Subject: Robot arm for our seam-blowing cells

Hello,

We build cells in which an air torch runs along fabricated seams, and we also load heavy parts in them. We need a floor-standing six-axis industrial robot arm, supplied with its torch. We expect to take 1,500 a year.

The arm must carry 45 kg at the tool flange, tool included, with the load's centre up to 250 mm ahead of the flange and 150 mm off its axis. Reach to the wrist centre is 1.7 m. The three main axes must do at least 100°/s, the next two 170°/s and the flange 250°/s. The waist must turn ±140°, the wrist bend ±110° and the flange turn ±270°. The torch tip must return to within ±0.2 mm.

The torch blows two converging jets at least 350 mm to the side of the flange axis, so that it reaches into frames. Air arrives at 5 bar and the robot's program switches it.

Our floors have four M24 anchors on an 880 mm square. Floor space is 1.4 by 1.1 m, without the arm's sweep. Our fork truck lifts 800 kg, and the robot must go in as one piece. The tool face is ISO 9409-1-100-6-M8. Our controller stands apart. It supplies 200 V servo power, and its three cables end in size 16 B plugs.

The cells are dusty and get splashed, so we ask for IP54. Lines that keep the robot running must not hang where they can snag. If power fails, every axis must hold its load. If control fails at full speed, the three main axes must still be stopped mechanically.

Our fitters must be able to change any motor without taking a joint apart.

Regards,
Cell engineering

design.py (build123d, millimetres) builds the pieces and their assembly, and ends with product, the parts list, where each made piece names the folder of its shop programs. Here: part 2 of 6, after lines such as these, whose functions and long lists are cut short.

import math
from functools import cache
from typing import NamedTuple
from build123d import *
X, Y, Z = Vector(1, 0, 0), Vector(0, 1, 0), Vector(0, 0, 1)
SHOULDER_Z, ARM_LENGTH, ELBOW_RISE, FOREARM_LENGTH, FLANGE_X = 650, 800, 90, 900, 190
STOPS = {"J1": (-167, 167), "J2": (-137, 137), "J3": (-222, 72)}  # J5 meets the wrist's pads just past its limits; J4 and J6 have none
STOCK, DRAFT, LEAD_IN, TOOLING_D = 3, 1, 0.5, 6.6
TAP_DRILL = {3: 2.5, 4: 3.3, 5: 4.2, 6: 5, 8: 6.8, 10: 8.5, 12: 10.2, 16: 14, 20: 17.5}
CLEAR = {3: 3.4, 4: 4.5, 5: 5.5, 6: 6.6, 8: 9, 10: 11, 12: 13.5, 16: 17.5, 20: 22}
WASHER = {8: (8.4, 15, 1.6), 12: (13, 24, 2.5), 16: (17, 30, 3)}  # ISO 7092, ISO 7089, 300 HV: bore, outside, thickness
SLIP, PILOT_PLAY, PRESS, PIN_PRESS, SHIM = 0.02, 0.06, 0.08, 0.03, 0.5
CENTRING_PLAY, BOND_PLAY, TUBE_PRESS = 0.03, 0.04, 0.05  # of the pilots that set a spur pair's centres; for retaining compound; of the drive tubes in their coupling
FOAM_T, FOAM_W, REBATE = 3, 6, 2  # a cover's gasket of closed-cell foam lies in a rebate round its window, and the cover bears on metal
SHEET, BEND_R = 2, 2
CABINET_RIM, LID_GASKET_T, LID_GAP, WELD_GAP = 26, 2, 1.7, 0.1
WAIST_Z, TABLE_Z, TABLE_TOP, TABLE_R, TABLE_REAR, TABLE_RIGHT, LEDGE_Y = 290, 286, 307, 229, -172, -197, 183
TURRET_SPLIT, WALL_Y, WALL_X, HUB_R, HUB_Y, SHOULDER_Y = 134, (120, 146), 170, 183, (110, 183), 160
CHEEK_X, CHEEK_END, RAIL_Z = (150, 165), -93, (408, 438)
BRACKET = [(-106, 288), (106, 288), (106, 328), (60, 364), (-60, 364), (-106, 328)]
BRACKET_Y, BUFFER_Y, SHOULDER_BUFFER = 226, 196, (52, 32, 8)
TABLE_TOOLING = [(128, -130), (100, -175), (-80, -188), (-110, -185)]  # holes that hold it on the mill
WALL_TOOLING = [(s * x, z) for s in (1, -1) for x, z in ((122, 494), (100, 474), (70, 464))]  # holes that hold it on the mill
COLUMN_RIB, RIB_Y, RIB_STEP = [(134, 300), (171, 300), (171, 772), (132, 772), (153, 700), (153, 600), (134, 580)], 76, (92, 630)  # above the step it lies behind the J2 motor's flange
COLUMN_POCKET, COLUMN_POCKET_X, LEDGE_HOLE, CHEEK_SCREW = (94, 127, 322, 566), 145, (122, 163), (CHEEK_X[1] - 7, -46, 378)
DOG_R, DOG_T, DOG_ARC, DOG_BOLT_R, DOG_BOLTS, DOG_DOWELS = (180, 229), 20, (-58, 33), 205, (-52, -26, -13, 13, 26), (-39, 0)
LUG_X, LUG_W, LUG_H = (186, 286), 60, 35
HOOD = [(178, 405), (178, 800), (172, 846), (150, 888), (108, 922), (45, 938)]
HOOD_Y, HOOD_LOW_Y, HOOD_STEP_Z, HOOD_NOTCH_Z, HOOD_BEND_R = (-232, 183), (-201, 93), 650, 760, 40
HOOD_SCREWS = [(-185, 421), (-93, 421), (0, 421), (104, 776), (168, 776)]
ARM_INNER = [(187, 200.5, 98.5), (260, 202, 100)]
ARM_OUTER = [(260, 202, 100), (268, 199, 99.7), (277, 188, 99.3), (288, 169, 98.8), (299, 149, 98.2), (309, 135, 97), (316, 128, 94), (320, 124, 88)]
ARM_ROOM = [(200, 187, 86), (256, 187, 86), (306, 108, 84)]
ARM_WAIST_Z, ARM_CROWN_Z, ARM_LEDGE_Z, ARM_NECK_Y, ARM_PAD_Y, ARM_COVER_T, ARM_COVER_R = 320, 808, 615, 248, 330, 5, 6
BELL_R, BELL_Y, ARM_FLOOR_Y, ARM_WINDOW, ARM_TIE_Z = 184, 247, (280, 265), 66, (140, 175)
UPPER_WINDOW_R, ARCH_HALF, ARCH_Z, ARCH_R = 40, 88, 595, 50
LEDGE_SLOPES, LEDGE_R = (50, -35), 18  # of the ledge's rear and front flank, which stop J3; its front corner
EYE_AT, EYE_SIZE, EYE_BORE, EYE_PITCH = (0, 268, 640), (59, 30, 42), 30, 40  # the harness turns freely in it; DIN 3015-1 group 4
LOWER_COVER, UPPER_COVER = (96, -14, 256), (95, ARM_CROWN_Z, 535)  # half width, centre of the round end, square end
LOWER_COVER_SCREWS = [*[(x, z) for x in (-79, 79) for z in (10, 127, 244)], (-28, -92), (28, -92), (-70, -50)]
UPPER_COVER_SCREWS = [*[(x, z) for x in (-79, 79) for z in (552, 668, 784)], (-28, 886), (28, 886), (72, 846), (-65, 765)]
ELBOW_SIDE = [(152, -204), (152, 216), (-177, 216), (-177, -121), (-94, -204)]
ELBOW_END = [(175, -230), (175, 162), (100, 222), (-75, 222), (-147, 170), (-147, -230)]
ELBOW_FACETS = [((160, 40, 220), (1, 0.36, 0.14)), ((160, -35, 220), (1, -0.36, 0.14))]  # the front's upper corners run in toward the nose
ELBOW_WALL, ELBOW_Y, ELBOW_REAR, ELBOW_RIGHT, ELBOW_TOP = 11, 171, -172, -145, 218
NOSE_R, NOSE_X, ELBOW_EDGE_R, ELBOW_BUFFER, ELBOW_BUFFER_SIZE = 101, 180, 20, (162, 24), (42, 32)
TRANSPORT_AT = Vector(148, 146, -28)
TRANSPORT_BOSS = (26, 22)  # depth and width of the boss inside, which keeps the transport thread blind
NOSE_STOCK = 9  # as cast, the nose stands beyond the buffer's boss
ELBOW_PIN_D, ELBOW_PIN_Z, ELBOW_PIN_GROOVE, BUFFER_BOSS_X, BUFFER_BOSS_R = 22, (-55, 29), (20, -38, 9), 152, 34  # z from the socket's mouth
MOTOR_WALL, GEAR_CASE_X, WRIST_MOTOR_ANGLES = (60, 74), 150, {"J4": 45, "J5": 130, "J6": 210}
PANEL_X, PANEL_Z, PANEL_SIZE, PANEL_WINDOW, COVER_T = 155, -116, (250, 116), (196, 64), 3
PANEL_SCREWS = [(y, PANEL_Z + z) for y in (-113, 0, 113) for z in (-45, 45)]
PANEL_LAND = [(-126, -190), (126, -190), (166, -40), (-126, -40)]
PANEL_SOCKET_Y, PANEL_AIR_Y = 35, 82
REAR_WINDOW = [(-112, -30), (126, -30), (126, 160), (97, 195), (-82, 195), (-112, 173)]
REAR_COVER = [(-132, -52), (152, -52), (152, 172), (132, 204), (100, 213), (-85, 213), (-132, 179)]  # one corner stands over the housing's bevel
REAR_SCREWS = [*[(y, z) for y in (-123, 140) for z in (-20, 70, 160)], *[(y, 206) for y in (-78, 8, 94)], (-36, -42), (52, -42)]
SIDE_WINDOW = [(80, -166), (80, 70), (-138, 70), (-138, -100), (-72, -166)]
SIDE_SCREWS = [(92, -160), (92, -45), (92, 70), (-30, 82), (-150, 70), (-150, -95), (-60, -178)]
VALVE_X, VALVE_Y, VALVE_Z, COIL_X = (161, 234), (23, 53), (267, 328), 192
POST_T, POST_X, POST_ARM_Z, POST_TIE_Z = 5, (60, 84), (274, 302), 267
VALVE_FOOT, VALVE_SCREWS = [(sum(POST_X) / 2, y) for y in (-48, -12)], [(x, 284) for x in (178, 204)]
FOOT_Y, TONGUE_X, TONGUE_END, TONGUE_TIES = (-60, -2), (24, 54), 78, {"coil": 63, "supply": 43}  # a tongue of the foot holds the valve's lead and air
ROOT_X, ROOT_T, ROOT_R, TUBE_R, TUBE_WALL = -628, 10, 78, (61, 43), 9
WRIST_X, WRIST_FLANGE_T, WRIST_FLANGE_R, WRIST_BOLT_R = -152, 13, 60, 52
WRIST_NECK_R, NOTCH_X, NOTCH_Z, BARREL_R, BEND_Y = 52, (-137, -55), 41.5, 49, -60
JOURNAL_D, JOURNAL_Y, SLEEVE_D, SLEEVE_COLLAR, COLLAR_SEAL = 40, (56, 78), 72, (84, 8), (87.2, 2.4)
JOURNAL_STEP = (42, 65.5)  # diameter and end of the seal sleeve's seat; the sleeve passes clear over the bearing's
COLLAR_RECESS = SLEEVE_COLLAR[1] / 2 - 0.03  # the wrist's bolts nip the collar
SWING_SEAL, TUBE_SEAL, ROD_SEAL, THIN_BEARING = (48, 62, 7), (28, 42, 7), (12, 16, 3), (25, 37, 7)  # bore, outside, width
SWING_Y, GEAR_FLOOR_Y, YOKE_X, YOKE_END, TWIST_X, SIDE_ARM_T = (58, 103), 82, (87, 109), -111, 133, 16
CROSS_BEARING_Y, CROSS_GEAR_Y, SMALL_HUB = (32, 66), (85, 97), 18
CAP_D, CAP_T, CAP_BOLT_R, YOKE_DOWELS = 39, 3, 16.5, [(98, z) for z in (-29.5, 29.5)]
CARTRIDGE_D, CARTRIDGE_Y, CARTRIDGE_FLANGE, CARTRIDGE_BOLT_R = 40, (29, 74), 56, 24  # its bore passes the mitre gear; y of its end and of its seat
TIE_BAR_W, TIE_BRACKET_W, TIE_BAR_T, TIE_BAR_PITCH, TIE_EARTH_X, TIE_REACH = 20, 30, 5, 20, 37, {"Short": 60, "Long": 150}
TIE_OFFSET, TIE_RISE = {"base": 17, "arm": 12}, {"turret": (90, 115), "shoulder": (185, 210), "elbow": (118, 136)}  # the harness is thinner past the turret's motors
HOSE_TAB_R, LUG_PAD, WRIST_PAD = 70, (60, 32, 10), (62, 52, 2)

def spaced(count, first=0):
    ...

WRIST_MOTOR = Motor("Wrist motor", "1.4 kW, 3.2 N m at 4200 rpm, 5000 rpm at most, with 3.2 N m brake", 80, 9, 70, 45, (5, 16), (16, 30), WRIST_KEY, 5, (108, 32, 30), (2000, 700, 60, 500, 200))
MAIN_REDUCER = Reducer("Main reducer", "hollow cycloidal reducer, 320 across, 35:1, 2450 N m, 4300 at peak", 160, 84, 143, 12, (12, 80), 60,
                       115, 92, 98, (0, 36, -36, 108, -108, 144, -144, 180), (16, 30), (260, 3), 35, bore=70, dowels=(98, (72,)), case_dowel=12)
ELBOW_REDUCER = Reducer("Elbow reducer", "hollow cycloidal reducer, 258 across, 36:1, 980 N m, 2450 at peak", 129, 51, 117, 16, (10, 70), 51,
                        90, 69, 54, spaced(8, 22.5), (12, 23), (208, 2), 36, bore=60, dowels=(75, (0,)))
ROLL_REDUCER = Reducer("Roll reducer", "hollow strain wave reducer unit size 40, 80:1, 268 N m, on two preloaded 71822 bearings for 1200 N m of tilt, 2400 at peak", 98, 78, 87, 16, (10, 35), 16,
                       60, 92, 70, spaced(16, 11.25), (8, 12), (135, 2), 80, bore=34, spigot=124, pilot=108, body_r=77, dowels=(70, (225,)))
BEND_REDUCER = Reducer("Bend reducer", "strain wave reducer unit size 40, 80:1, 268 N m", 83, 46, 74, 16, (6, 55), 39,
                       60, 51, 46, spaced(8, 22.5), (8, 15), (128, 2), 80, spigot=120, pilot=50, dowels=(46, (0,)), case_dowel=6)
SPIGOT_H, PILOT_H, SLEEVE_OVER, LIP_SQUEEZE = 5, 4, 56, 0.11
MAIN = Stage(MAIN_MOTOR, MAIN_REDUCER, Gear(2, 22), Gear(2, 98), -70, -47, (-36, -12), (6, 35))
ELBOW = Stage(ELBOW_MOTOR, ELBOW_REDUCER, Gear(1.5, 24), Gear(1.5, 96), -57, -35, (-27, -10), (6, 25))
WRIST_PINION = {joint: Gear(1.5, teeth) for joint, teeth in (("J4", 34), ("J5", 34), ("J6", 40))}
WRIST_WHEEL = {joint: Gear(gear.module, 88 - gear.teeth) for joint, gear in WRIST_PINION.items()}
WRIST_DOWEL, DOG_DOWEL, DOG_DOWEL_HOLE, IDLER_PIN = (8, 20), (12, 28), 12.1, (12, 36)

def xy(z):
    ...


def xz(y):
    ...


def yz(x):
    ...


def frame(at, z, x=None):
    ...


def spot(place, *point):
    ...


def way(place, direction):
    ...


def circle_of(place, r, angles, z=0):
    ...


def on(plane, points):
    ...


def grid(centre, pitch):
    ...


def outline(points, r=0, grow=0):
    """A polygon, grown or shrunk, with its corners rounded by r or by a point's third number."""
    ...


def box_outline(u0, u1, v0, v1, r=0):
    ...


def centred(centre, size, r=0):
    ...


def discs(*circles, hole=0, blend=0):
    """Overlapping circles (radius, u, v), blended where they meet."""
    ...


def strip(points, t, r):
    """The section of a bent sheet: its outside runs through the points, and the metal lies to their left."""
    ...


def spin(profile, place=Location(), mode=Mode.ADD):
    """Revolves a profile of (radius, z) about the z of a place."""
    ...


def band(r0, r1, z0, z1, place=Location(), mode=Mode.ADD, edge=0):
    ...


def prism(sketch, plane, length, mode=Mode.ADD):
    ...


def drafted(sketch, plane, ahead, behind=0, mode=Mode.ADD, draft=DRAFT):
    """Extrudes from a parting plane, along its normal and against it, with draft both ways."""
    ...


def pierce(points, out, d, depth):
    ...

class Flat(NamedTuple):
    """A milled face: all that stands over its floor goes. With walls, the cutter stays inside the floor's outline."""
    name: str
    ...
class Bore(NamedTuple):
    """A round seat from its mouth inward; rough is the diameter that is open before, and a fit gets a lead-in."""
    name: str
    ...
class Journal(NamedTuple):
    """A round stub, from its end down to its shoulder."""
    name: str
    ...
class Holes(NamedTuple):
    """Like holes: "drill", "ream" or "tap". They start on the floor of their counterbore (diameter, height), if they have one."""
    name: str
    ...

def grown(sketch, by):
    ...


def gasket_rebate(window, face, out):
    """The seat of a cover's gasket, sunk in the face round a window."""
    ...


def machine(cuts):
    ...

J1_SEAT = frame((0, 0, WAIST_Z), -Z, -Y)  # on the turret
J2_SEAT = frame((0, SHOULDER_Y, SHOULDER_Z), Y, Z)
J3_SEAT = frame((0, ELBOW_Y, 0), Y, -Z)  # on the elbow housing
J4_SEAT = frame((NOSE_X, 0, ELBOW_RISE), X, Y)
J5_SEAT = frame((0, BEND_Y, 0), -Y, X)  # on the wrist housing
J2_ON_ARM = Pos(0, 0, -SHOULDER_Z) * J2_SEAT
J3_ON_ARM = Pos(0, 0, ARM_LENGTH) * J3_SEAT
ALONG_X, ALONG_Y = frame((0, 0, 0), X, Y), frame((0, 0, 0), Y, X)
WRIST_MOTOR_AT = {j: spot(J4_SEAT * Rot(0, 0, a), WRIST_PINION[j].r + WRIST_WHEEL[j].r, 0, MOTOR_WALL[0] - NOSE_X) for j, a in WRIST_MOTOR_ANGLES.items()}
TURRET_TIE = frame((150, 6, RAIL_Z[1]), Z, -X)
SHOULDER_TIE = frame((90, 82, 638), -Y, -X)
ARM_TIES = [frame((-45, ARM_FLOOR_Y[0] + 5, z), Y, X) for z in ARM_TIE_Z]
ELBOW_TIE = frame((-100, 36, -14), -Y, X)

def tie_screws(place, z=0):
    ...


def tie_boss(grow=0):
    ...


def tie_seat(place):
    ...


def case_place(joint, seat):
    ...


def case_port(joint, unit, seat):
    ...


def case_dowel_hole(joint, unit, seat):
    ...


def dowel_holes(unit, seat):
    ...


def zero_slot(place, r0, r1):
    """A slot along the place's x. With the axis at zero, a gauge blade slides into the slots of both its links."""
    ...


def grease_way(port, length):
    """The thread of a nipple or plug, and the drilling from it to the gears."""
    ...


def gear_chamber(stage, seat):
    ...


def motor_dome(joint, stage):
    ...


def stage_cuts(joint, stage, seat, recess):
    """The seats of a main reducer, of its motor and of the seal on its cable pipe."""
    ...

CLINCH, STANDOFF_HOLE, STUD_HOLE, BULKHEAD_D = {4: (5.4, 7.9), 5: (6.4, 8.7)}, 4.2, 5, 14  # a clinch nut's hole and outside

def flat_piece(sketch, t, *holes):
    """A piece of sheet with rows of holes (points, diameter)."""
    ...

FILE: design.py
@cache
def make_tie_bar():
    """The harness lies across it, tied through two slots."""
    reach = TIE_REACH["Short"]
    slots = [centred((reach + s * 11, 0), (7, 10), 1.5) for s in (1, -1)]
    return flat_piece(box_outline(-10, reach + 20, -TIE_BAR_W / 2, TIE_BAR_W / 2, 3) - slots, TIE_BAR_T, ([(0, 0), (TIE_BAR_PITCH, 0)], CLEAR[6]), ([(TIE_EARTH_X, 0)], STUD_HOLE))


def tie_bracket(reach, gap, rises):
    """The harness runs along its upturned end, tied twice."""
    end = reach - gap
    with BuildPart() as p:
        prism(strip([(-10, 0), (end, 0), (end, rises[-1] + 12)], TIE_BAR_T, 1.5 * TIE_BAR_T), xz(TIE_BRACKET_W / 2), TIE_BRACKET_W)
        for slot in [(s * 6.5, rise) for s in (1, -1) for rise in rises]:
            prism(centred(slot, (5, 8), 1.5), yz(end - TIE_BAR_T), TIE_BAR_T, Mode.SUBTRACT)
        pierce(tie_screws(Location()), -Z, CLEAR[6], TIE_BAR_T)
    return p.part


@cache
def make_elbow_tie_bracket():
    return tie_bracket(TIE_REACH["Short"], TIE_OFFSET["arm"], TIE_RISE["elbow"])


@cache
def make_shoulder_tie_bracket():
    return tie_bracket(TIE_REACH["Short"], TIE_OFFSET["arm"], TIE_RISE["shoulder"])


@cache
def make_turret_tie_bracket():
    return tie_bracket(TIE_REACH["Long"], TIE_OFFSET["base"], TIE_RISE["turret"])


# ---- Turret
def buffer_seats():
    (x0, z0), (x1, z1) = BRACKET[2:4]
    normals = [Vector(s * (z1 - z0), 0, x0 - x1).normalized() for s in (1, -1)]
    return [frame(Vector(math.copysign((x0 + x1) / 2, n.X), BUFFER_Y, (z0 + z1) / 2) - n * 2, n) for n in normals]


def column_rib(side):
    y, z = RIB_STEP
    with BuildPart() as p:
        drafted(outline([(side * u, v) for u, v in COLUMN_RIB], 4), xz(TURRET_SPLIT), TURRET_SPLIT - RIB_Y)
        prism(outline([(RIB_Y - 1, z - 20), (y, z), (y, 800), (RIB_Y - 1, 800)]), yz(-200), 400, Mode.SUBTRACT)
    return p.part


@cache
def turret_casting():
    split, under, rail_x = xz(TURRET_SPLIT), TABLE_Z - STOCK, HOOD[0][0] - SHEET
    waist, shoulder = Plane(J1_SEAT), Plane(J2_SEAT)
    with BuildPart() as p:
        # ledge and table
        drafted(box_outline(TABLE_REAR, 186, under, TABLE_TOP), split, 0, LEDGE_Y - TURRET_SPLIT)
        prism(outline([(TABLE_REAR + 2, TURRET_SPLIT), (185, TURRET_SPLIT), (125, LEDGE_Y + 1), (-115, LEDGE_Y + 1)]), xy(under - 1), 30, Mode.INTERSECT)
        prism(discs((TABLE_R,)) & box_outline(TABLE_REAR, TABLE_R + 1, TABLE_RIGHT, TURRET_SPLIT), xy(under), TABLE_TOP - under)
        prism(discs((MAIN_REDUCER.r + 2,)) & box_outline(-200, 200, -200, TURRET_SPLIT), xy(TABLE_TOP), 19)
        prism(motor_dome("J1", MAIN) + box_outline(-TURRET_SPLIT, 0, -60, 60), waist.offset(MAIN.motor_z - STOCK), 58)
        # cheeks, with the rails that carry the motor cover
        for s in (1, -1):
            prism(box_outline(s * CHEEK_X[0], s * CHEEK_X[1], CHEEK_END, TURRET_SPLIT, 4), xy(TABLE_TOP), RAIL_Z[0] - TABLE_TOP + 5)
            prism(box_outline(s * (CHEEK_X[0] - 2), s * rail_x, TABLE_RIGHT, HOOD_LOW_Y[1]), xy(RAIL_Z[0]), RAIL_Z[1] - RAIL_Z[0] - 2)
        prism(tie_boss(), Plane(TURRET_TIE).offset(-24), 24 + STOCK)
        prism(box_outline(-70, 62, 364, 392, 8), yz(CHEEK_X[1] - 7), 10, Mode.SUBTRACT)
        # wall, shoulder hub and ribbed bracket
        drafted(box_outline(-WALL_X, WALL_X, TABLE_Z + 4, SHOULDER_Z, 4), split, TURRET_SPLIT - WALL_Y[0], WALL_Y[1] - TURRET_SPLIT)
        drafted(discs((HUB_R, 0, SHOULDER_Z)), split, TURRET_SPLIT - HUB_Y[0], HUB_Y[1] + STOCK - TURRET_SPLIT)
        drafted(motor_dome("J2", MAIN), shoulder.offset(TURRET_SPLIT - SHOULDER_Y), 0, TURRET_SPLIT - SHOULDER_Y - MAIN.motor_z + STOCK)
        drafted(tie_boss(2), Plane(SHOULDER_TIE).offset(-32), 32 + STOCK, draft=2)
        for s in (1, -1):
            drafted(box_outline(s * 110, s * rail_x, HOOD_NOTCH_Z + 5, HOOD_NOTCH_Z + 33, 3), split, 40, 44)
            add(column_rib(s))
            prism(box_outline(*COLUMN_POCKET, 14), yz(s * (COLUMN_POCKET_X + 20) - 20), 40, Mode.SUBTRACT)
        drafted(outline([(x, max(z - 5, under) if z < 300 else z) for x, z in BRACKET], 4), split, 0, BRACKET_Y - TURRET_SPLIT)
        pockets = [[(-50, 354), (-13, 299), (13, 299), (50, 354)], *[[(s * 31, 299), (s * 88, 299), (s * 96, 322), (s * 63, 347)] for s in (1, -1)]]
        for pocket in pockets:
            drafted(outline(pocket, 4), xz(BRACKET_Y), 18, mode=Mode.SUBTRACT, draft=4)
        drafted(box_outline(-20, 88, 372, 455, 8), xz(WALL_Y[1]), 11, mode=Mode.SUBTRACT, draft=10)
        drafted(box_outline(-106, -42, 372, 412, 6), xz(WALL_Y[1]), 30, mode=Mode.SUBTRACT, draft=2)
        # gear chambers
        gear_chamber(MAIN, J1_SEAT)
        drafted(discs((MAIN_REDUCER.r - STOCK,)), shoulder.offset(27), 0, 27 - STOCK, Mode.SUBTRACT, 2)
        gear_chamber(MAIN, J2_SEAT)
    return p.part


TURRET_TOOLING = [Holes("tooling holes", on(xy(TABLE_TOP), TABLE_TOOLING), Z, "drill", TOOLING_D, 26),
                  Holes("tooling holes", on(xz(WALL_Y[1]), WALL_TOOLING), Y, "drill", TOOLING_D, 28),
                  Holes("tooling holes where the pipe passage comes", on(xz(SHOULDER_Y + MAIN.wall_z), grid((0, SHOULDER_Z), (40, 40))), Y, "drill", TOOLING_D, 28)]
TURRET_PLUGS = [(143, 397), (-152, 397)]
WAIST_PORT, SHOULDER_PORT = frame((-CHEEK_X[1], 0, TABLE_TOP + 10), -X), case_place("J2", J2_SEAT) * frame((HUB_R, 0, TURRET_SPLIT - SHOULDER_Y), X)
TURRET_CUTS = [
    Flat("underside", xy(TABLE_Z) * (discs((TABLE_R + 3,), hole=MAIN.wheel.r) + box_outline(-110, 110, LEDGE_Y, BRACKET_Y + 3)), -Z),
    *stage_cuts("J1", MAIN, J1_SEAT, WAIST_Z - TABLE_Z),
    Holes("dog ring screws", circle_of(Pos(0, 0, TABLE_Z), DOG_BOLT_R, DOG_BOLTS), -Z, "tap", 10, TABLE_TOP - TABLE_Z + 3),
    Holes("dog ring dowels", circle_of(Pos(0, 0, TABLE_Z), DOG_BOLT_R, DOG_DOWELS), -Z, "ream", DOG_DOWEL[0] - PIN_PRESS, DOG_DOWEL[1] / 2),
    Holes("dowels' knock-out holes", circle_of(Pos(0, 0, TABLE_Z), DOG_BOLT_R, DOG_DOWELS), -Z, "drill", TAP_DRILL[10], TABLE_TOP - TABLE_Z + 1),
    Holes("lashing hole", on(xy(TABLE_Z), [LEDGE_HOLE]), -Z, "drill", 20, TABLE_TOP - TABLE_Z + 1),
    Bore("hub rim", Vector(0, HUB_Y[1], SHOULDER_Z), Y, 2 * HUB_R + 4, 0, 2 * MAIN_REDUCER.r - 8, above=STOCK + 1),
    *stage_cuts("J2", MAIN, J2_SEAT, HUB_Y[1] - SHOULDER_Y),
    zero_slot(frame((0, HUB_Y[1], SHOULDER_Z), Y, -X), HUB_R - 16, HUB_R),
    Holes("transport threads", on(xz(WALL_Y[1]), TURRET_PLUGS), Y, "tap", 10, 11),
    *tie_seat(TURRET_TIE),
    *tie_seat(SHOULDER_TIE),
    *[Flat("buffer seat", Plane(seat.position - Y * 29, way(seat, Z), Y) * box_outline(0, 22, -43, 43, 10.5), Y, BRACKET_Y - BUFFER_Y + 29, 20, True) for seat in buffer_seats()]]
TURRET_HOLES = [*[Holes("buffer stud", [seat.position], way(seat, Z), "tap", 8, 14.5) for seat in buffer_seats()],
                *[Holes("cover screws", on(yz(s * (HOOD[0][0] - SHEET)), HOOD_SCREWS), X * s, "tap", 6, 13) for s in (1, -1)],
                Holes("equipment thread", [CHEEK_SCREW], X, "tap", 8, 11),
                *grease_way(WAIST_PORT, 64), *grease_way(SHOULDER_PORT, 82)]


@cache
def make_turret():
    with BuildPart() as p:
        add(turret_casting())
        machine(TURRET_TOOLING + TURRET_CUTS + TURRET_HOLES)
    return p.part


DOG_CUTS = [Holes("screws", circle_of(Pos(0, 0, DOG_T), DOG_BOLT_R, DOG_BOLTS), Z, "drill", CLEAR[10], DOG_T + 1),
            Holes("dowels", circle_of(Pos(0, 0, DOG_T), DOG_BOLT_R, DOG_DOWELS), Z, "ream", DOG_DOWEL_HOLE, DOG_DOWEL[1] / 2 + 0.5)]


@cache
def dog_ring_blank():
    with BuildPart() as p:
        revolve(Rot(0, 0, DOG_ARC[0]) * (Plane.XZ * box_outline(*DOG_R, 0, DOG_T)), Axis.Z, DOG_ARC[1] - DOG_ARC[0])
        fillet(p.edges().filter_by(Axis.Z), 6)
    return p.part


@cache
def make_dog_ring():
    with BuildPart() as p:
        add(dog_ring_blank())
        machine(DOG_CUTS)
    return p.part


@cache
def make_stop_lug():
    with BuildPart() as p:
        prism(box_outline(-LUG_W / 2, LUG_W / 2, -LUG_H, 0, 2), yz(LUG_X[0]), LUG_X[1] - LUG_X[0])
    return p.part


def hood_section(inset):
    """What the motor cover's wrap encloses."""
    with BuildSketch() as s:
        add(outline(HOOD + [(-x, z) for x, z in HOOD[::-1]], grow=-inset))
        fillet(s.vertices().filter_by(lambda v: v.Y > HOOD_STEP_Z), HOOD_BEND_R)
    return s.sketch


@cache
def make_motor_cover():
    with BuildPart() as p:
        prism(strip(HOOD + [(-x, z) for x, z in HOOD[::-1]], SHEET, HOOD_BEND_R), xz(HOOD_Y[1]), HOOD_Y[1] - HOOD_Y[0])
        prism(box_outline(HOOD_LOW_Y[1], 300, 0, HOOD_NOTCH_Z), yz(-200), 400, Mode.SUBTRACT)
        prism(box_outline(-300, HOOD_LOW_Y[0], 0, HOOD_STEP_Z), yz(-200), 400, Mode.SUBTRACT)
        pierce(on(yz(200), HOOD_SCREWS), X, CLEAR[6] + 0.4, 400)
    return p.part


@cache
def make_motor_cover_end():
    with BuildPart() as p:
        prism(strip([(HOOD_Y[0], 1000), (HOOD_Y[0], HOOD_STEP_Z), (HOOD_LOW_Y[0], HOOD_STEP_Z), (HOOD_LOW_Y[0], 300)], SHEET, BEND_R), yz(-200), 400)
        prism(hood_section(SHEET + WELD_GAP), xz(0), 300, Mode.INTERSECT)
    return p.part


@cache
def make_motor_cover_cheek():
    return flat_piece(hood_section(SHEET + WELD_GAP) - box_outline(-200, 200, 0, HOOD_NOTCH_Z) - discs((HUB_R + 2, 0, SHOULDER_Z)), SHEET)


# ---- Lower arm
def arm_section(y, r, half):
    """The hub's circle, flanks that run in tangent to the straight beam, and the crown over the elbow."""
    lean = math.asin(r / math.hypot(half, ARM_WAIST_Z)) - math.atan2(half, ARM_WAIST_Z)
    leave, blend = (r * math.cos(lean), r * math.sin(lean)), 75
    low, high = (half + blend * math.sin(lean), ARM_WAIST_Z - blend * math.cos(lean)), (half, ARM_WAIST_Z + blend)
    with BuildSketch(xz(y)) as s:
        with BuildLine():
            ThreePointArc((-leave[0], leave[1]), (0, -r), leave)
            ThreePointArc((half, ARM_CROWN_Z), (0, ARM_CROWN_Z + half), (-half, ARM_CROWN_Z))
            for k in (1, -1):
                Line((k * leave[0], leave[1]), (k * low[0], low[1]))
                TangentArc((k * high[0], high[1]), (k * low[0], low[1]), tangent=(0, -1))
                Line((k * high[0], high[1]), (k * half, ARM_CROWN_Z))
        make_face()
    return s.sketch


def arm_cover_outline(cover, inset=0, corner=ARM_COVER_R):
    half, centre, end = cover
    half, toward = half - inset, math.copysign(1, end - centre)
    with BuildSketch() as s:
        with BuildLine():
            Polyline((half, centre), (half, end - toward * inset), (-half, end - toward * inset), (-half, centre))
            ThreePointArc((-half, centre), (0, centre - toward * half), (half, centre))
        make_face()
        fillet(s.vertices().filter_by(lambda v: abs(v.Y - centre) > 1), corner)
    return s.sketch


def arm_window(cover):
    """The lower window ends round the shoulder's axis, so that its gasket runs inside the five lower counterbores."""
    half, centre, end = cover
    return arm_cover_outline((half, max(centre, 0), end), half - ARM_WINDOW, UPPER_WINDOW_R if cover == UPPER_COVER else ARM_COVER_R)


def screw_tab():
    """It stands into the upper window and carries one of the cover's screws."""
    x, z = UPPER_COVER_SCREWS[-1]
    return centred((x - 6, z), (28, 16), 7)


def ledge_crown():
    """It rises from the ledge to the elbow's reducer; the elbow's buffer meets a flank of it at each end of J3."""
    half = ARM_INNER[0][2]
    with BuildSketch() as s:
        add(box_outline(-half, half, ARM_LEDGE_Z - 30, ARM_LENGTH))
        for stop, slope in zip(STOPS["J3"], LEDGE_SLOPES):
            buffer = spot(Pos(0, 0, ARM_LENGTH) * Rot(0, stop, 0), ELBOW_BUFFER[0], 0, ELBOW_BUFFER[1])
            with Locations(Pos(buffer.X, buffer.Z) * Rot(0, 0, slope) * Pos(0, 1 - ELBOW_BUFFER_SIZE[0] / 2)):
                Rectangle(600, 300, align=(Align.CENTER, Align.MIN), mode=Mode.SUBTRACT)
        add(discs((ELBOW_REDUCER.r + 5, 0, ARM_LENGTH)), mode=Mode.SUBTRACT)
        fillet(s.vertices().filter_by(lambda v: v.Y > ARM_LEDGE_Z + 10), 8)
    return s.sketch


def ledge_round():
    """What the blend takes off the ledge's front corner; it runs out before the place where the elbow's buffer strikes."""
    y, z = ARM_INNER[0][0] + LEDGE_R - 1, ARM_LEDGE_Z - LEDGE_R
    return box_outline(y - 2 * LEDGE_R, y, z, z + 2 * LEDGE_R) - discs((LEDGE_R, y, z))


def floor_arch():
    """The end of the neck's floor, which runs out into both side walls."""
    half, foot = ARM_INNER[0][2], ARCH_Z - ARCH_R
    return box_outline(-half, half, foot, ARM_LEDGE_Z) - box_outline(-ARCH_HALF, ARCH_HALF, ARM_WAIST_Z, ARCH_Z, ARCH_R)


@cache
def arm_skin():
    with BuildPart() as p:
        loft([arm_section(*row) for row in ARM_INNER], ruled=True)
        loft([arm_section(*row) for row in ARM_OUTER])
        prism(outline([(180, ARM_LEDGE_Z - 2), (ARM_NECK_Y, ARM_LEDGE_Z + 4, 14), (ARM_NECK_Y, 950), (180, 950)]), yz(-120), 240, Mode.SUBTRACT)
        drafted(ledge_crown(), xz(ARM_NECK_Y + 2), ARM_NECK_Y + 2 - ARM_INNER[0][0])
        extrude(yz(ARM_INNER[1][2]) * ledge_round(), 2.6 * LEDGE_R, dir=Vector(-1, -0.6, math.tan(math.radians(-LEDGE_SLOPES[1]))).normalized(), mode=Mode.SUBTRACT)
        drafted(discs((ELBOW_REDUCER.out_r + 8, 0, ARM_LENGTH)), xz(ARM_NECK_Y + 2), 15 + STOCK, draft=2)
        for cover in (LOWER_COVER, UPPER_COVER):
            drafted(arm_cover_outline(cover, -0.5), xz(296), 0, ARM_PAD_Y + STOCK - 296)
        spin([(0, 180), (BELL_R + 2, 180), (BELL_R, BELL_Y, 12), (0, BELL_Y)], ALONG_Y, Mode.SUBTRACT)
    return p.part


@cache
def arm_room():
    """The hollow of the lower arm with its two windows and two cable holes."""
    with BuildPart() as p:
        loft([arm_section(*row) for row in ARM_ROOM], ruled=True)
        band(0, BELL_R + 15, 180, ARM_FLOOR_Y[0], ALONG_Y, Mode.SUBTRACT)
        prism(box_outline(180, ARM_FLOOR_Y[1], ARM_LEDGE_Z - 14, 950, 10), yz(-120), 240, Mode.SUBTRACT)
        prism((Pos(0, -26) * ledge_crown()) & box_outline(-80, 80, 0, ARM_LENGTH), xz(ARM_NECK_Y), ARM_NECK_Y - ARM_ROOM[0][0])
        prism(floor_arch(), xz(ARM_FLOOR_Y[1]), ARM_FLOOR_Y[1] - ARM_NECK_Y, Mode.SUBTRACT)
        for place in ARM_TIES:
            prism(tie_boss(), Plane(place).offset(-20), 20 + STOCK, Mode.SUBTRACT)
        prism(centred(EYE_AT[::2], EYE_SIZE[:2], 6), xz(EYE_AT[1] + STOCK), 10, Mode.SUBTRACT)
        for cover in (LOWER_COVER, UPPER_COVER):
            prism(arm_window(cover), xz(ARM_PAD_Y + STOCK), 36)
        prism(screw_tab(), xz(ARM_PAD_Y + STOCK), 27, Mode.SUBTRACT)
        for bolt in SHOULDER_BOLTS[3:]:  # the counterbores that reach past the cover lie in bosses, and don't open into the hollow
            prism(discs((WASHER[16][1] / 2 + 7, bolt.X, bolt.Z)), xz(ARM_PAD_Y), ARM_PAD_Y - BELL_Y, Mode.SUBTRACT)
        band(0, 65, BELL_Y, ARM_FLOOR_Y[0] + 5, ALONG_Y)
        band(0, 38, ARM_NECK_Y - 16, ARM_FLOOR_Y[1] + 5, Pos(0, 0, ARM_LENGTH) * ALONG_Y)
    return p.part


ARM_GRIP = (26, 24)
SHOULDER_BOLTS = circle_of(J2_ON_ARM, MAIN_REDUCER.out_bolt_r, MAIN_REDUCER.out_angles, MAIN_REDUCER.out_z + ARM_GRIP[0])
EYE_SCREWS = [Vector(EYE_AT) + X * s * EYE_PITCH / 2 for s in (1, -1)]


def shoulder_opening():
    """The lower window, with room for the two counterbores that cut its rim."""
    with BuildSketch() as s:
        add(arm_window(LOWER_COVER))
        with Locations(*[(bolt.X, bolt.Z) for bolt in SHOULDER_BOLTS[1:3]]):
            Circle(WASHER[16][1] / 2 + 0.8)
        fillet(s.vertices().filter_by(lambda v: abs(abs(v.X) - ARM_WINDOW) < 0.01 and abs(v.Y - SHOULDER_BOLTS[1].Z) < 20), 10)
    return s.sketch

ARM_CUTS = [
    *[Flat("cover pad", xz(ARM_PAD_Y) * (arm_cover_outline(cover, -2) - arm_cover_outline(cover, 46)), Y) for cover in (LOWER_COVER, UPPER_COVER)],
    *[Bore("shoulder bolt's counterbore", Vector(bolt.X, ARM_PAD_Y, bolt.Z), Y, WASHER[16][1] + 2, ARM_PAD_Y - bolt.Y) for bolt in SHOULDER_BOLTS],
    *[gasket_rebate(window, xz(ARM_PAD_Y), Y) for window in (shoulder_opening(), arm_window(UPPER_COVER))],
    Flat("gasket rebate on the screw's tab", xz(ARM_PAD_Y - REBATE) * box_outline(-ARM_WINDOW - FOAM_W, 18 - ARM_WINDOW, *[UPPER_COVER_SCREWS[-1][1] + s * 15 for s in (-1, 1)], 9), Y, REBATE, 16, True),
    Holes("shoulder bolts", SHOULDER_BOLTS, Y, "drill", CLEAR[16], 33),
    Holes("elbow bolts", circle_of(J3_ON_ARM, ELBOW_REDUCER.out_bolt_r, ELBOW_REDUCER.out_angles, ELBOW_REDUCER.out_z + ARM_GRIP[1]), Y, "drill", CLEAR[12], 34, (26, 67)),
    Holes("cover screws", on(xz(ARM_PAD_Y), LOWER_COVER_SCREWS + UPPER_COVER_SCREWS), Y, "tap", 6, 13),
    *[cut for place in ARM_TIES for cut in tie_seat(place)],
    Flat("harness eye's seat", xz(EYE_AT[1]) * centred(EYE_AT[::2], [size + 6 for size in EYE_SIZE[:2]], 9), Y, tool=16, walls=True),
    Holes("harness eye's screws", EYE_SCREWS, Y, "tap", 6, 15),
    Bore("shoulder carrier seat", Vector(0, BELL_Y, 0), -Y, 2 * MAIN_REDUCER.out_r + PILOT_PLAY, 5, 126, True),
    Flat("gate", xz(ARM_OUTER[1][0]) * box_outline(-40, 40, -226, 1 - ARM_OUTER[0][1], 11), -Y, 60, 20, True),
    Flat("elbow boss", xz(ARM_NECK_Y - 13) * discs((ELBOW_REDUCER.out_r + 10, 0, ARM_LENGTH), hole=35), -Y),
    Bore("elbow carrier seat", Vector(0, ARM_NECK_Y - 13, ARM_LENGTH), -Y, 2 * ELBOW_REDUCER.out_r + PILOT_PLAY, 5, 72, True),
    dowel_holes(MAIN_REDUCER, J2_ON_ARM),
    dowel_holes(ELBOW_REDUCER, J3_ON_ARM),
    zero_slot(frame((0, ARM_INNER[0][0], 0), -Y, -X), BELL_R - 2, ARM_INNER[0][1]),
    zero_slot(frame((0, ARM_NECK_Y - 13, ARM_LENGTH), -Y, -X), ELBOW_REDUCER.out_r - 3, ELBOW_REDUCER.out_r + 8)]
SHOULDER_NIPPLE = case_port("J2", MAIN_REDUCER, J2_ON_ARM)
ARM_HOLES = [Holes("way to the shoulder's grease nipple", [spot(SHOULDER_NIPPLE, 0, 0, ARM_OUTER[0][1] - MAIN_REDUCER.r)], way(SHOULDER_NIPPLE, Z), "drill", 20, 20)]


@cache
def make_lower_arm():
    with BuildPart() as p:
        add(arm_skin())
        add(arm_room(), mode=Mode.SUBTRACT)
        machine(ARM_CUTS + ARM_HOLES)
    return p.part


@cache
def make_lower_arm_cover():
    return flat_piece(arm_cover_outline(LOWER_COVER), ARM_COVER_T, (LOWER_COVER_SCREWS, CLEAR[6]))


@cache
def make_upper_arm_cover():
    return flat_piece(arm_cover_outline(UPPER_COVER), ARM_COVER_T, (UPPER_COVER_SCREWS, CLEAR[6]))


def foam_gasket(window):
    return flat_piece(grown(window, FOAM_W) - window, FOAM_T)


@cache
def make_lower_arm_gasket():
    return foam_gasket(shoulder_opening())


@cache
def make_upper_arm_gasket():
    window = arm_window(UPPER_COVER)
    return flat_piece(grown(window, FOAM_W) - (window - screw_tab()), FOAM_T, (UPPER_COVER_SCREWS[-1:], 6))  # it also seals round the screw on the tab


# ---- Elbow housing
ELBOW_PORT, GEAR_CASE_PORT = frame((0, 150, -201.5), -Z), frame((116, ELBOW_RIGHT, WRIST_MOTOR_AT["J6"].Z), -Y)
ELBOW_STOP = frame((ELBOW_BUFFER[0], ELBOW_END[0][0], ELBOW_BUFFER[1]), Y, Z)
ELBOW_PIN_SCREW = ELBOW_STOP * frame((ELBOW_PIN_GROOVE[0] / 2 + 20, 0, ELBOW_PIN_GROOVE[1] + ELBOW_PIN_GROOVE[2] / 2), X)
PINION_BEARING_AT = WRIST_MOTOR_AT["J4"] + X * (GEAR_CASE_X - MOTOR_WALL[0])


def wrist_gear_case(wall=0):
    return discs((ROLL_REDUCER.spigot / 2 - STOCK + wall, 0, ELBOW_RISE), *[(WRIST_PINION[j].tip / 2 + 4 + wall, m.Y, m.Z) for j, m in WRIST_MOTOR_AT.items()])


def elbow_half(*reach):
    with BuildPart() as p:
        drafted(outline(ELBOW_SIDE), xz(0), *reach)
        prism(outline(ELBOW_END), yz(-200), 400, Mode.INTERSECT)
        for at, normal in ELBOW_FACETS:
            split(bisect_by=Plane(at, z_dir=normal), keep=Keep.BOTTOM)
        fillet(p.edges().filter_by(lambda e: abs(e.center().Y) > 1), ELBOW_EDGE_R)
    return p.part


def panel_land():
    """The pad under the connector plate; its upper corner runs out to the housing's left side."""
    with BuildPart() as p:
        drafted(box_outline(136, PANEL_X + 5, PANEL_Z - PANEL_SIZE[1] / 2 - 3, PANEL_Z + PANEL_SIZE[1] / 2 + 8), xz(0), 200, 200)
        prism(outline(PANEL_LAND), yz(130), 40, Mode.INTERSECT)
    return p.part


def rear_land():
    """It fills the rounded edges under the rear cover's rim."""
    with BuildPart() as p:
        drafted(box_outline(ELBOW_REAR - STOCK - 3, ELBOW_REAR + ELBOW_EDGE_R, 0, ELBOW_SIDE[1][1] - 1), xz(0), 160, 160)
        prism(outline([*REAR_COVER[:5], (0, ELBOW_TOP), *REAR_COVER[5:]], 8), yz(ELBOW_REAR - STOCK), 30, Mode.INTERSECT)
    return p.part


def transport_boss():
    """It lies behind the transport thread and runs into the housing's left wall."""
    y, z, half = TRANSPORT_AT.Y, TRANSPORT_AT.Z, TRANSPORT_BOSS[1] / 2
    return box_outline(y - half, ELBOW_END[0][0], z - half, z + half, 8)


@cache
def elbow_skin():
    left = ELBOW_END[0][0]
    with BuildPart() as p:
        add([elbow_half(200, 0), elbow_half(0, 200)])
        split(bisect_by=yz(ELBOW_REAR - STOCK), keep=Keep.TOP)
        spin([(0, 130), (NOSE_R + 12, 130), (NOSE_R + 12, 146), (NOSE_R, 158, 10), (NOSE_R, NOSE_X + NOSE_STOCK - 2), (0, NOSE_X + NOSE_STOCK)], Pos(0, 0, ELBOW_RISE) * ALONG_X)
        add(panel_land())
        drafted(box_outline(140, NOSE_X + 4, -34, 0, 4), xz(0), 46, 46)
        spin([(0, 70), (1, 70), (BUFFER_BOSS_R + 1, 128, 50), (BUFFER_BOSS_R, left, 3), (0, left)], Pos(BUFFER_BOSS_X, 0, ELBOW_BUFFER[1]) * ALONG_Y)
        drafted(box_outline(55, 130, 205, ELBOW_TOP + 4, 3), xz(0), 64, 10)
        add(rear_land())
    return p.part


@cache
def elbow_room():
    """The hollow of the elbow housing with its three windows."""
    seat = Plane(J3_SEAT)
    with BuildPart() as p:
        prism(outline(ELBOW_SIDE, 10, -ELBOW_WALL - 1), xz(200), 400)
        prism(outline(ELBOW_END, 10, -ELBOW_WALL), yz(ELBOW_REAR + 13), 400, Mode.INTERSECT)
        prism(box_outline(-200, ELBOW_SIDE[0][0] - ELBOW_WALL, ELBOW_END[-1][0] + ELBOW_WALL - 1, ELBOW_END[0][0] - ELBOW_WALL + 1, 16), xy(-300), 600, Mode.INTERSECT)
        for at, normal in ELBOW_FACETS:
            split(bisect_by=Plane(at, z_dir=normal).offset(-ELBOW_WALL), keep=Keep.BOTTOM)
        prism(discs((ELBOW_REDUCER.r + 3,)), seat.offset(-32), 40, Mode.SUBTRACT)
        prism(motor_dome("J3", ELBOW), seat.offset(ELBOW.motor_z - STOCK), 40, Mode.SUBTRACT)
        prism(wrist_gear_case(9), yz(MOTOR_WALL[0] + 2), 100, Mode.SUBTRACT)
        for m in WRIST_MOTOR_AT.values():
            prism(centred((m.Y, m.Z), (WRIST_MOTOR.side, WRIST_MOTOR.side), 8), yz(MOTOR_WALL[0] - STOCK), 17, Mode.SUBTRACT)
        prism(tie_boss(), Plane(ELBOW_TIE).offset(-150), 150 + STOCK, Mode.SUBTRACT)
        for port, length in ((ELBOW_PORT, 80), (GEAR_CASE_PORT, 55)):
            band(0, 16, -length, 0, port, Mode.SUBTRACT)
        prism(transport_boss(), yz(TRANSPORT_AT.X - TRANSPORT_BOSS[0]), TRANSPORT_BOSS[0], Mode.SUBTRACT)
        prism(box_outline(ELBOW_REAR, ELBOW_REAR + 24, REAR_WINDOW[3][1], ELBOW_TOP), xz(200), 400, Mode.SUBTRACT)  # metal for the rear cover's upper screws
        prism(outline(REAR_WINDOW, 10), yz(ELBOW_REAR - 8), 40)
        prism(outline(SIDE_WINDOW, 12), xz(ELBOW_RIGHT + 15), 18)
        prism(centred((0, PANEL_Z), PANEL_WINDOW, 10), yz(130), PANEL_X + 6 - 130)
    return p.part


@cache
def wrist_gear_room():
    roll_axis = Pos(0, 0, ELBOW_RISE) * ALONG_X
    with BuildPart() as p:
        prism(wrist_gear_case(), yz(MOTOR_WALL[1]), GEAR_CASE_X - MOTOR_WALL[1])
        spin([(0, 0), (110, 0), (110, GEAR_CASE_X - 40), (98, GEAR_CASE_X - 20), (98, NOSE_X), (0, NOSE_X)], roll_axis, Mode.INTERSECT)
        prism(discs((ROLL_REDUCER.spigot / 2 - STOCK, 0, ELBOW_RISE)) - discs((26, PINION_BEARING_AT.Y, PINION_BEARING_AT.Z)), yz(GEAR_CASE_X), NOSE_X + NOSE_STOCK + 1 - GEAR_CASE_X)
        band(0, 15, MOTOR_WALL[1] - 4, MOTOR_WALL[1] + 4, roll_axis, edge=2)
    return p.part


@cache
def elbow_pattern():
    with BuildPart() as p:
        add(elbow_skin())
        gear_chamber(ELBOW, J3_SEAT)
    return p.part


def wrist_motor_screws(joint, x=0):
    return circle_of(frame(WRIST_MOTOR_AT[joint], X, Y), WRIST_MOTOR.bolt_r, spaced(4, 45), x)


ELBOW_CUTS = [
    *stage_cuts("J3", ELBOW, J3_SEAT, ELBOW_END[0][0] - ELBOW_Y),
    Holes("stop pin's socket", [ELBOW_STOP.position], Y, "ream", ELBOW_PIN_D, -ELBOW_PIN_Z[0]),
    Flat("side cover face", xz(ELBOW_RIGHT) * (outline(ELBOW_SIDE) - outline(SIDE_WINDOW, 12, -3)), -Y, 3),
    gasket_rebate(outline(SIDE_WINDOW, 12), xz(ELBOW_RIGHT), -Y),
    *tie_seat(ELBOW_TIE),
    Holes("side cover screws", on(xz(ELBOW_RIGHT), SIDE_SCREWS), -Y, "tap", 6, 12),
    Flat("nose", yz(NOSE_X) * outline([(-104, -38), (104, -38), (104, 194), (-104, 194)], 12), X, NOSE_STOCK + 2, 20, True),
    Bore("roll reducer seat", J4_SEAT.position, X, ROLL_REDUCER.spigot, SPIGOT_H + 1, 76, True),
    Bore("wheels' passage", spot(J4_SEAT, 0, 0, -SPIGOT_H - 1), X, WRIST_WHEEL["J4"].tip + 2, NOSE_X - SPIGOT_H - GEAR_CASE_X + 1, 76),
    Holes("roll reducer bolts", circle_of(J4_SEAT, ROLL_REDUCER.bolt_r, ROLL_REDUCER.angles), X, "tap", 10, 22),
    case_dowel_hole("J4", ROLL_REDUCER, J4_SEAT),
    Holes("equipment threads", on(yz(NOSE_X), [(-30, -22), (30, -22)]), X, "tap", 8, 14),
    Holes("transport thread", [TRANSPORT_AT], X, "tap", 8, 14, (22, 4)),
    Flat("connector plate face", yz(PANEL_X) * box_outline(PANEL_LAND[0][0] - 7, PANEL_LAND[2][0] + 4, PANEL_Z - PANEL_SIZE[1] / 2 - 9, PANEL_Z + PANEL_SIZE[1] / 2 + 14, 11), X, 6, 20, True),
    gasket_rebate(centred((0, PANEL_Z), PANEL_WINDOW, 10), yz(PANEL_X), X),
    Holes("connector plate screws", on(yz(PANEL_X), PANEL_SCREWS), X, "tap", 6, 18),
    Flat("rear cover face", yz(ELBOW_REAR) * (box_outline(-150, 178, -135, 218) - outline(REAR_WINDOW, 10, -3)), -X),
    gasket_rebate(outline(REAR_WINDOW, 10), yz(ELBOW_REAR), -X),
    Holes("rear cover screws", on(yz(ELBOW_REAR), REAR_SCREWS), -X, "tap", 6, 15),
    *[cut for joint, m in WRIST_MOTOR_AT.items() for cut in (
        Flat("wrist motor face", yz(m.X) * centred((m.Y, m.Z), (WRIST_MOTOR.side + 2, WRIST_MOTOR.side + 2), 8), -X, tool=10, walls=True),
        Bore("wrist motor pilot", m, -X, WRIST_MOTOR.pilot, 4, fit=True),
        Bore("pinion passage", m + X * 4, -X, WRIST_PINION[joint].tip + 3, 11),
        Holes("wrist motor screws", wrist_motor_screws(joint), -X, "tap", 5, 8.5))],
    Bore("pinion bearing seat", PINION_BEARING_AT, -X, THIN_BEARING[1], THIN_BEARING[2] + 0.5, fit=True, above=2),
    Bore("room for the pinion's screw", PINION_BEARING_AT + X * (THIN_BEARING[2] + 0.5), -X, 31, 11.5),
    Flat("valve pad", xy(ELBOW_TOP) * box_outline(52, 133, -66, 12), Z, 6),
    Holes("valve bracket screws", on(xy(ELBOW_TOP), VALVE_FOOT), Z, "tap", 6, 16)]
ELBOW_HOLES = [*grease_way(ELBOW_PORT, 93), *grease_way(GEAR_CASE_PORT, 56), Holes("stop pin's set screw", [spot(ELBOW_PIN_SCREW, 0, 0, 5)], Z, "tap", 8, 28)]


@cache
def make_elbow_housing():
    with BuildPart() as p:
        add(elbow_pattern())
        add([elbow_room(), wrist_gear_room()], mode=Mode.SUBTRACT)
        machine(ELBOW_CUTS + ELBOW_HOLES)
    return p.part


@cache
def make_elbow_rear_cover():
    return flat_piece(outline(REAR_COVER, 8), COVER_T, (REAR_SCREWS, CLEAR[6]))


@cache
def make_elbow_side_cover():
    return flat_piece(outline(SIDE_WINDOW, 14, 22), COVER_T, (SIDE_SCREWS, CLEAR[6]))


@cache
def make_connector_plate():
    return flat_piece(centred((0, PANEL_Z), PANEL_SIZE, 5), COVER_T, (PANEL_SCREWS, CLEAR[6]), ([(PANEL_SOCKET_Y, PANEL_Z)], 20.4), ([(PANEL_AIR_Y, PANEL_Z)], BULKHEAD_D + 0.4))


@cache
def make_elbow_rear_gasket():
    return foam_gasket(outline(REAR_WINDOW, 10))


@cache
def make_elbow_side_gasket():
    return foam_gasket(outline(SIDE_WINDOW, 12))


@cache
def make_connector_gasket():
    return foam_gasket(centred((0, PANEL_Z), PANEL_WINDOW, 10))


@cache
def make_valve_bracket():
    """A narrow post, folded up from its foot, with an arm that carries the valve ahead of it."""
    (x0, x1), (z0, z1), end = POST_X, POST_ARM_Z, VALVE_SCREWS[-1][0] + 12
    with BuildPart() as p:
        prism(strip([(FOOT_Y[1], ELBOW_TOP), (VALVE_Y[0], ELBOW_TOP), (VALVE_Y[0], z0)], POST_T, 1.5 * POST_T), yz(x0), x1 - x0)
        prism(outline([(x0, z0 - 20), (x1, z0 - 20), (x1, z0, 8), (end, z0, 4), (end, z1, 4), (x0, z1, 20)]), xz(VALVE_Y[0]), POST_T)
        prism(outline([(x1, FOOT_Y[0], 4), (x1, FOOT_Y[1]), (TONGUE_X[1], FOOT_Y[1], 3), (TONGUE_X[1], TONGUE_END, 4), (TONGUE_X[0], TONGUE_END, 4), (TONGUE_X[0], FOOT_Y[0], 4)]), xy(ELBOW_TOP), POST_T)
        pierce(on(xy(ELBOW_TOP), VALVE_FOOT), -Z, CLEAR[6], POST_T)
        pierce(on(xz(VALVE_Y[0]), VALVE_SCREWS), Y, CLEAR[6], POST_T)
        for s in (1, -1):  # slots for the ties
            prism(centred(((x0 + x1) / 2, POST_TIE_Z + s * 6), (7, 5), 1.5), xz(VALVE_Y[0]), POST_T, Mode.SUBTRACT)
            for y in TONGUE_TIES.values():
                prism(centred((sum(TONGUE_X) / 2, y + s * 5), (7, 5), 1.5), xy(ELBOW_TOP), POST_T, Mode.SUBTRACT)
    return p.part


# ---- Forearm
FOREARM_TUBE = [(TUBE_R[0], ROOT_X + 42), (TUBE_R[1], WRIST_X - 56)]


def forearm_core_profile():
    (r0, x0), (r1, x1) = [(r - TUBE_WALL, x) for r, x in FOREARM_TUBE]
    return [(r0 - 1, ROOT_X - 4), (r0 - 1, x0), (r1, x1), (r1, WRIST_X + 4)]


@cache
def forearm_pattern():
    back, front = ROOT_X + ROOT_T + 2, WRIST_X - WRIST_FLANGE_T - 2
    with BuildPart() as p:
        spin([(0, ROOT_X - 5), (ROOT_R + 2, ROOT_X - 5), (ROOT_R + 2, back), (TUBE_R[0], back + 1), (*FOREARM_TUBE[0], 300), (*FOREARM_TUBE[1], 300),
              (TUBE_R[1], front - 1), (WRIST_FLANGE_R + 2, front), (WRIST_FLANGE_R + 2, WRIST_X + 5), (0, WRIST_X + 5)], ALONG_X)
        drafted(box_outline(ROOT_X - 3.5, WRIST_X + 3.5, -100, 100), xy(0), 100, 100, Mode.INTERSECT)
    return p.part


WRIST_BOLTS, WRIST_DOWEL_AT = spaced(8, 22.5), Vector(WRIST_X, -WRIST_BOLT_R, 0)
FOREARM_SEATS = [Bore("root pilot", X * ROOT_X, -X, ROLL_REDUCER.pilot, PILOT_H + 1, fit=True), Bore("sleeve seat", X * WRIST_X, X, SLEEVE_COLLAR[0], SLEEVE_COLLAR[1] / 2, fit=True)]
FOREARM_CUTS = [Holes("root bolts", circle_of(ALONG_X, ROLL_REDUCER.out_bolt_r, ROLL_REDUCER.out_angles, ROOT_X), -X, "drill", CLEAR[8], ROOT_T + 1),
                Holes("wrist bolts", circle_of(ALONG_X, WRIST_BOLT_R, WRIST_BOLTS, WRIST_X), X, "drill", CLEAR[8], WRIST_FLANGE_T + 1),
                dowel_holes(ROLL_REDUCER, Pos(NOSE_X - FOREARM_LENGTH, 0, 0) * ALONG_X),
                Holes("wrist dowel", [WRIST_DOWEL_AT], X, "ream", WRIST_DOWEL[0], WRIST_FLANGE_T + 1)]


@cache
def make_forearm():
    with BuildPart() as p:
        add(forearm_pattern())
        spin([(0, ROOT_X - 4), *forearm_core_profile(), (0, WRIST_X + 4)], ALONG_X, Mode.SUBTRACT)
        for face, s, r, t, tube in ((ROOT_X, 1, ROOT_R, ROOT_T, TUBE_R[0]), (WRIST_X, -1, WRIST_FLANGE_R, WRIST_FLANGE_T, TUBE_R[1])):
            turned = [(0, 0), (r - 1, 0), (r, 1), (r, t), (tube + 1, t), (tube + 1, t + 5), (90, t + 5), (90, -5), (0, -5)]
            spin([(q, face + s * x) for q, x in turned], ALONG_X, Mode.SUBTRACT)
        machine(FOREARM_SEATS + FOREARM_CUTS)
    return p.part


@cache
def make_hose_tab():
    holes = [(v.X, v.Y) for v in circle_of(Location(), WRIST_BOLT_R, (22.5, -22.5))]
    shape = outline([(38, -29), (58, -29), (HOSE_TAB_R + 12, -9), (HOSE_TAB_R + 12, 9), (58, 29), (38, 29)], 2) - discs((TUBE_R[1] + 1.5,))
    shape -= [centred((HOSE_TAB_R + s * 6, 0), (3, 7), 1) for s in (1, -1)]
    return flat_piece(shape, SHEET, (holes, CLEAR[8]))


# ---- Wrist
@cache
def wrist_pattern():
    flange = BEND_REDUCER.r
    with BuildPart() as p:
        spin([(0, WRIST_X - 5), (WRIST_FLANGE_R, WRIST_X - 5), (WRIST_FLANGE_R, -114, 6), (WRIST_NECK_R, -104, 8), (WRIST_NECK_R, -55, 40), (BARREL_R - 3, -8), (0, -8)], ALONG_X)
        for s in (1, -1):
            prism(outline([(NOTCH_X[0] - 1, s * 70), (NOTCH_X[0], s * NOTCH_Z), (NOTCH_X[1], s * NOTCH_Z, 10), (NOTCH_X[1] + 40, s * 70)]), xz(70), 140, Mode.SUBTRACT)
        spin([(0, BEND_Y - 5), (flange, BEND_Y - 5), (flange, -38, 2), (64, -36, 4), (BARREL_R, -22, 14), (BARREL_R, JOURNAL_Y[0] - 2, 6), (JOURNAL_D / 2 + 12, JOURNAL_Y[0] - 1),
              (JOURNAL_D / 2 + STOCK, JOURNAL_Y[0] + 3), (JOURNAL_D / 2 + STOCK, JOURNAL_Y[1] + 2), (0, JOURNAL_Y[1] + 3)], ALONG_Y)
        drafted(discs((10, 0, 5)), xy(0), BARREL_R + STOCK, BARREL_R + STOCK, draft=2)
        drafted(box_outline(WRIST_X - 3.5, 100, BEND_Y - 3.5, 100), xy(0), 100, 100, Mode.INTERSECT)
    return p.part


@cache
def wrist_room():
    with BuildPart() as p:
        spin([(0, BEND_Y - 4), (39, BEND_Y - 4), (39, 28, 6), (0, 28)], ALONG_Y)
        spin([(0, WRIST_X - 4), (SLEEVE_D / 2 - STOCK, WRIST_X - 4), (SLEEVE_D / 2 - STOCK, -94), (SLEEVE_D / 2 + 1, -90), (SLEEVE_D / 2 + 1, -19), (0, -19)], ALONG_X)
    return p.part


def cap_screws(place, z=0):
    return circle_of(place, CAP_BOLT_R, spaced(4, 45), JOURNAL_Y[1] + z)


def cartridge_screws(place, z):
    return circle_of(place, CARTRIDGE_BOLT_R, spaced(4), z)


WRIST_PORT = frame((0, 5, -BARREL_R - STOCK), -Z)
BEND_BOLTS = circle_of(J5_SEAT, BEND_REDUCER.bolt_r, BEND_REDUCER.angles)
NECK_BOLTS = sorted(BEND_BOLTS, key=lambda at: at.X)[:2]
WRIST_CUTS = [
    Flat("bend reducer face", xz(BEND_Y) * discs((BEND_REDUCER.r + 2,), hole=36), -Y, 5),
    Bore("bend reducer seat", J5_SEAT.position, -Y, BEND_REDUCER.spigot, SPIGOT_H + 1, 76, True),
    Holes("bend reducer bolts", [at for at in BEND_BOLTS if at not in NECK_BOLTS], -Y, "tap", 6, 25),
    Holes("bend reducer bolts over the neck", NECK_BOLTS, -Y, "tap", 6, 18),  # they end short of the grease room
    case_dowel_hole("J5", BEND_REDUCER, J5_SEAT),
    Flat("journal end", xz(JOURNAL_Y[1]) * discs((JOURNAL_D / 2 + 5,)), Y),
    Journal("journal", Y * JOURNAL_Y[1], Y, JOURNAL_D, JOURNAL_Y[1] - JOURNAL_STEP[1], 70),
    Journal("seal sleeve's seat", Y * JOURNAL_STEP[1], Y, JOURNAL_STEP[0] - BOND_PLAY, JOURNAL_STEP[1] - JOURNAL_Y[0], 70, lead=False),
    Holes("cross shaft passage", [Y * GEAR_FLOOR_Y], Y, "drill", 22, GEAR_FLOOR_Y - 26),
    Bore("cross shaft bearings", Y * JOURNAL_Y[1], Y, 26, JOURNAL_Y[1] - CROSS_BEARING_Y[0], 22, True),
    Holes("bearing cap screws", cap_screws(ALONG_Y), Y, "tap", 3, 8.5),
    Flat("forearm face", yz(WRIST_X) * discs((WRIST_FLANGE_R + 2,), hole=30), -X, 5, 40),
    Bore("O-ring seat", X * WRIST_X, -X, *COLLAR_SEAL, SLEEVE_D - 8, True),  # squeezes the ring round the collar by 18%
    Bore("sleeve collar", X * (WRIST_X + COLLAR_SEAL[1]), -X, SLEEVE_COLLAR[0] + 0.2, COLLAR_RECESS - COLLAR_SEAL[1], SLEEVE_D - 8),
    Bore("sleeve seat", X * (WRIST_X + COLLAR_RECESS), -X, SLEEVE_D, 59, SLEEVE_D - 8, True),
    Holes("forearm bolts", circle_of(ALONG_X, WRIST_BOLT_R, WRIST_BOLTS, WRIST_X), -X, "tap", 8, 19),
    Holes("forearm dowel", [WRIST_DOWEL_AT], -X, "ream", WRIST_DOWEL[0], WRIST_DOWEL[1] / 2 + 1),
    *grease_way(WRIST_PORT, 16)]


@cache
def make_wrist_housing():
    with BuildPart() as p:
        add(wrist_pattern())
        add(wrist_room(), mode=Mode.SUBTRACT)
        machine(WRIST_CUTS)
    return p.part
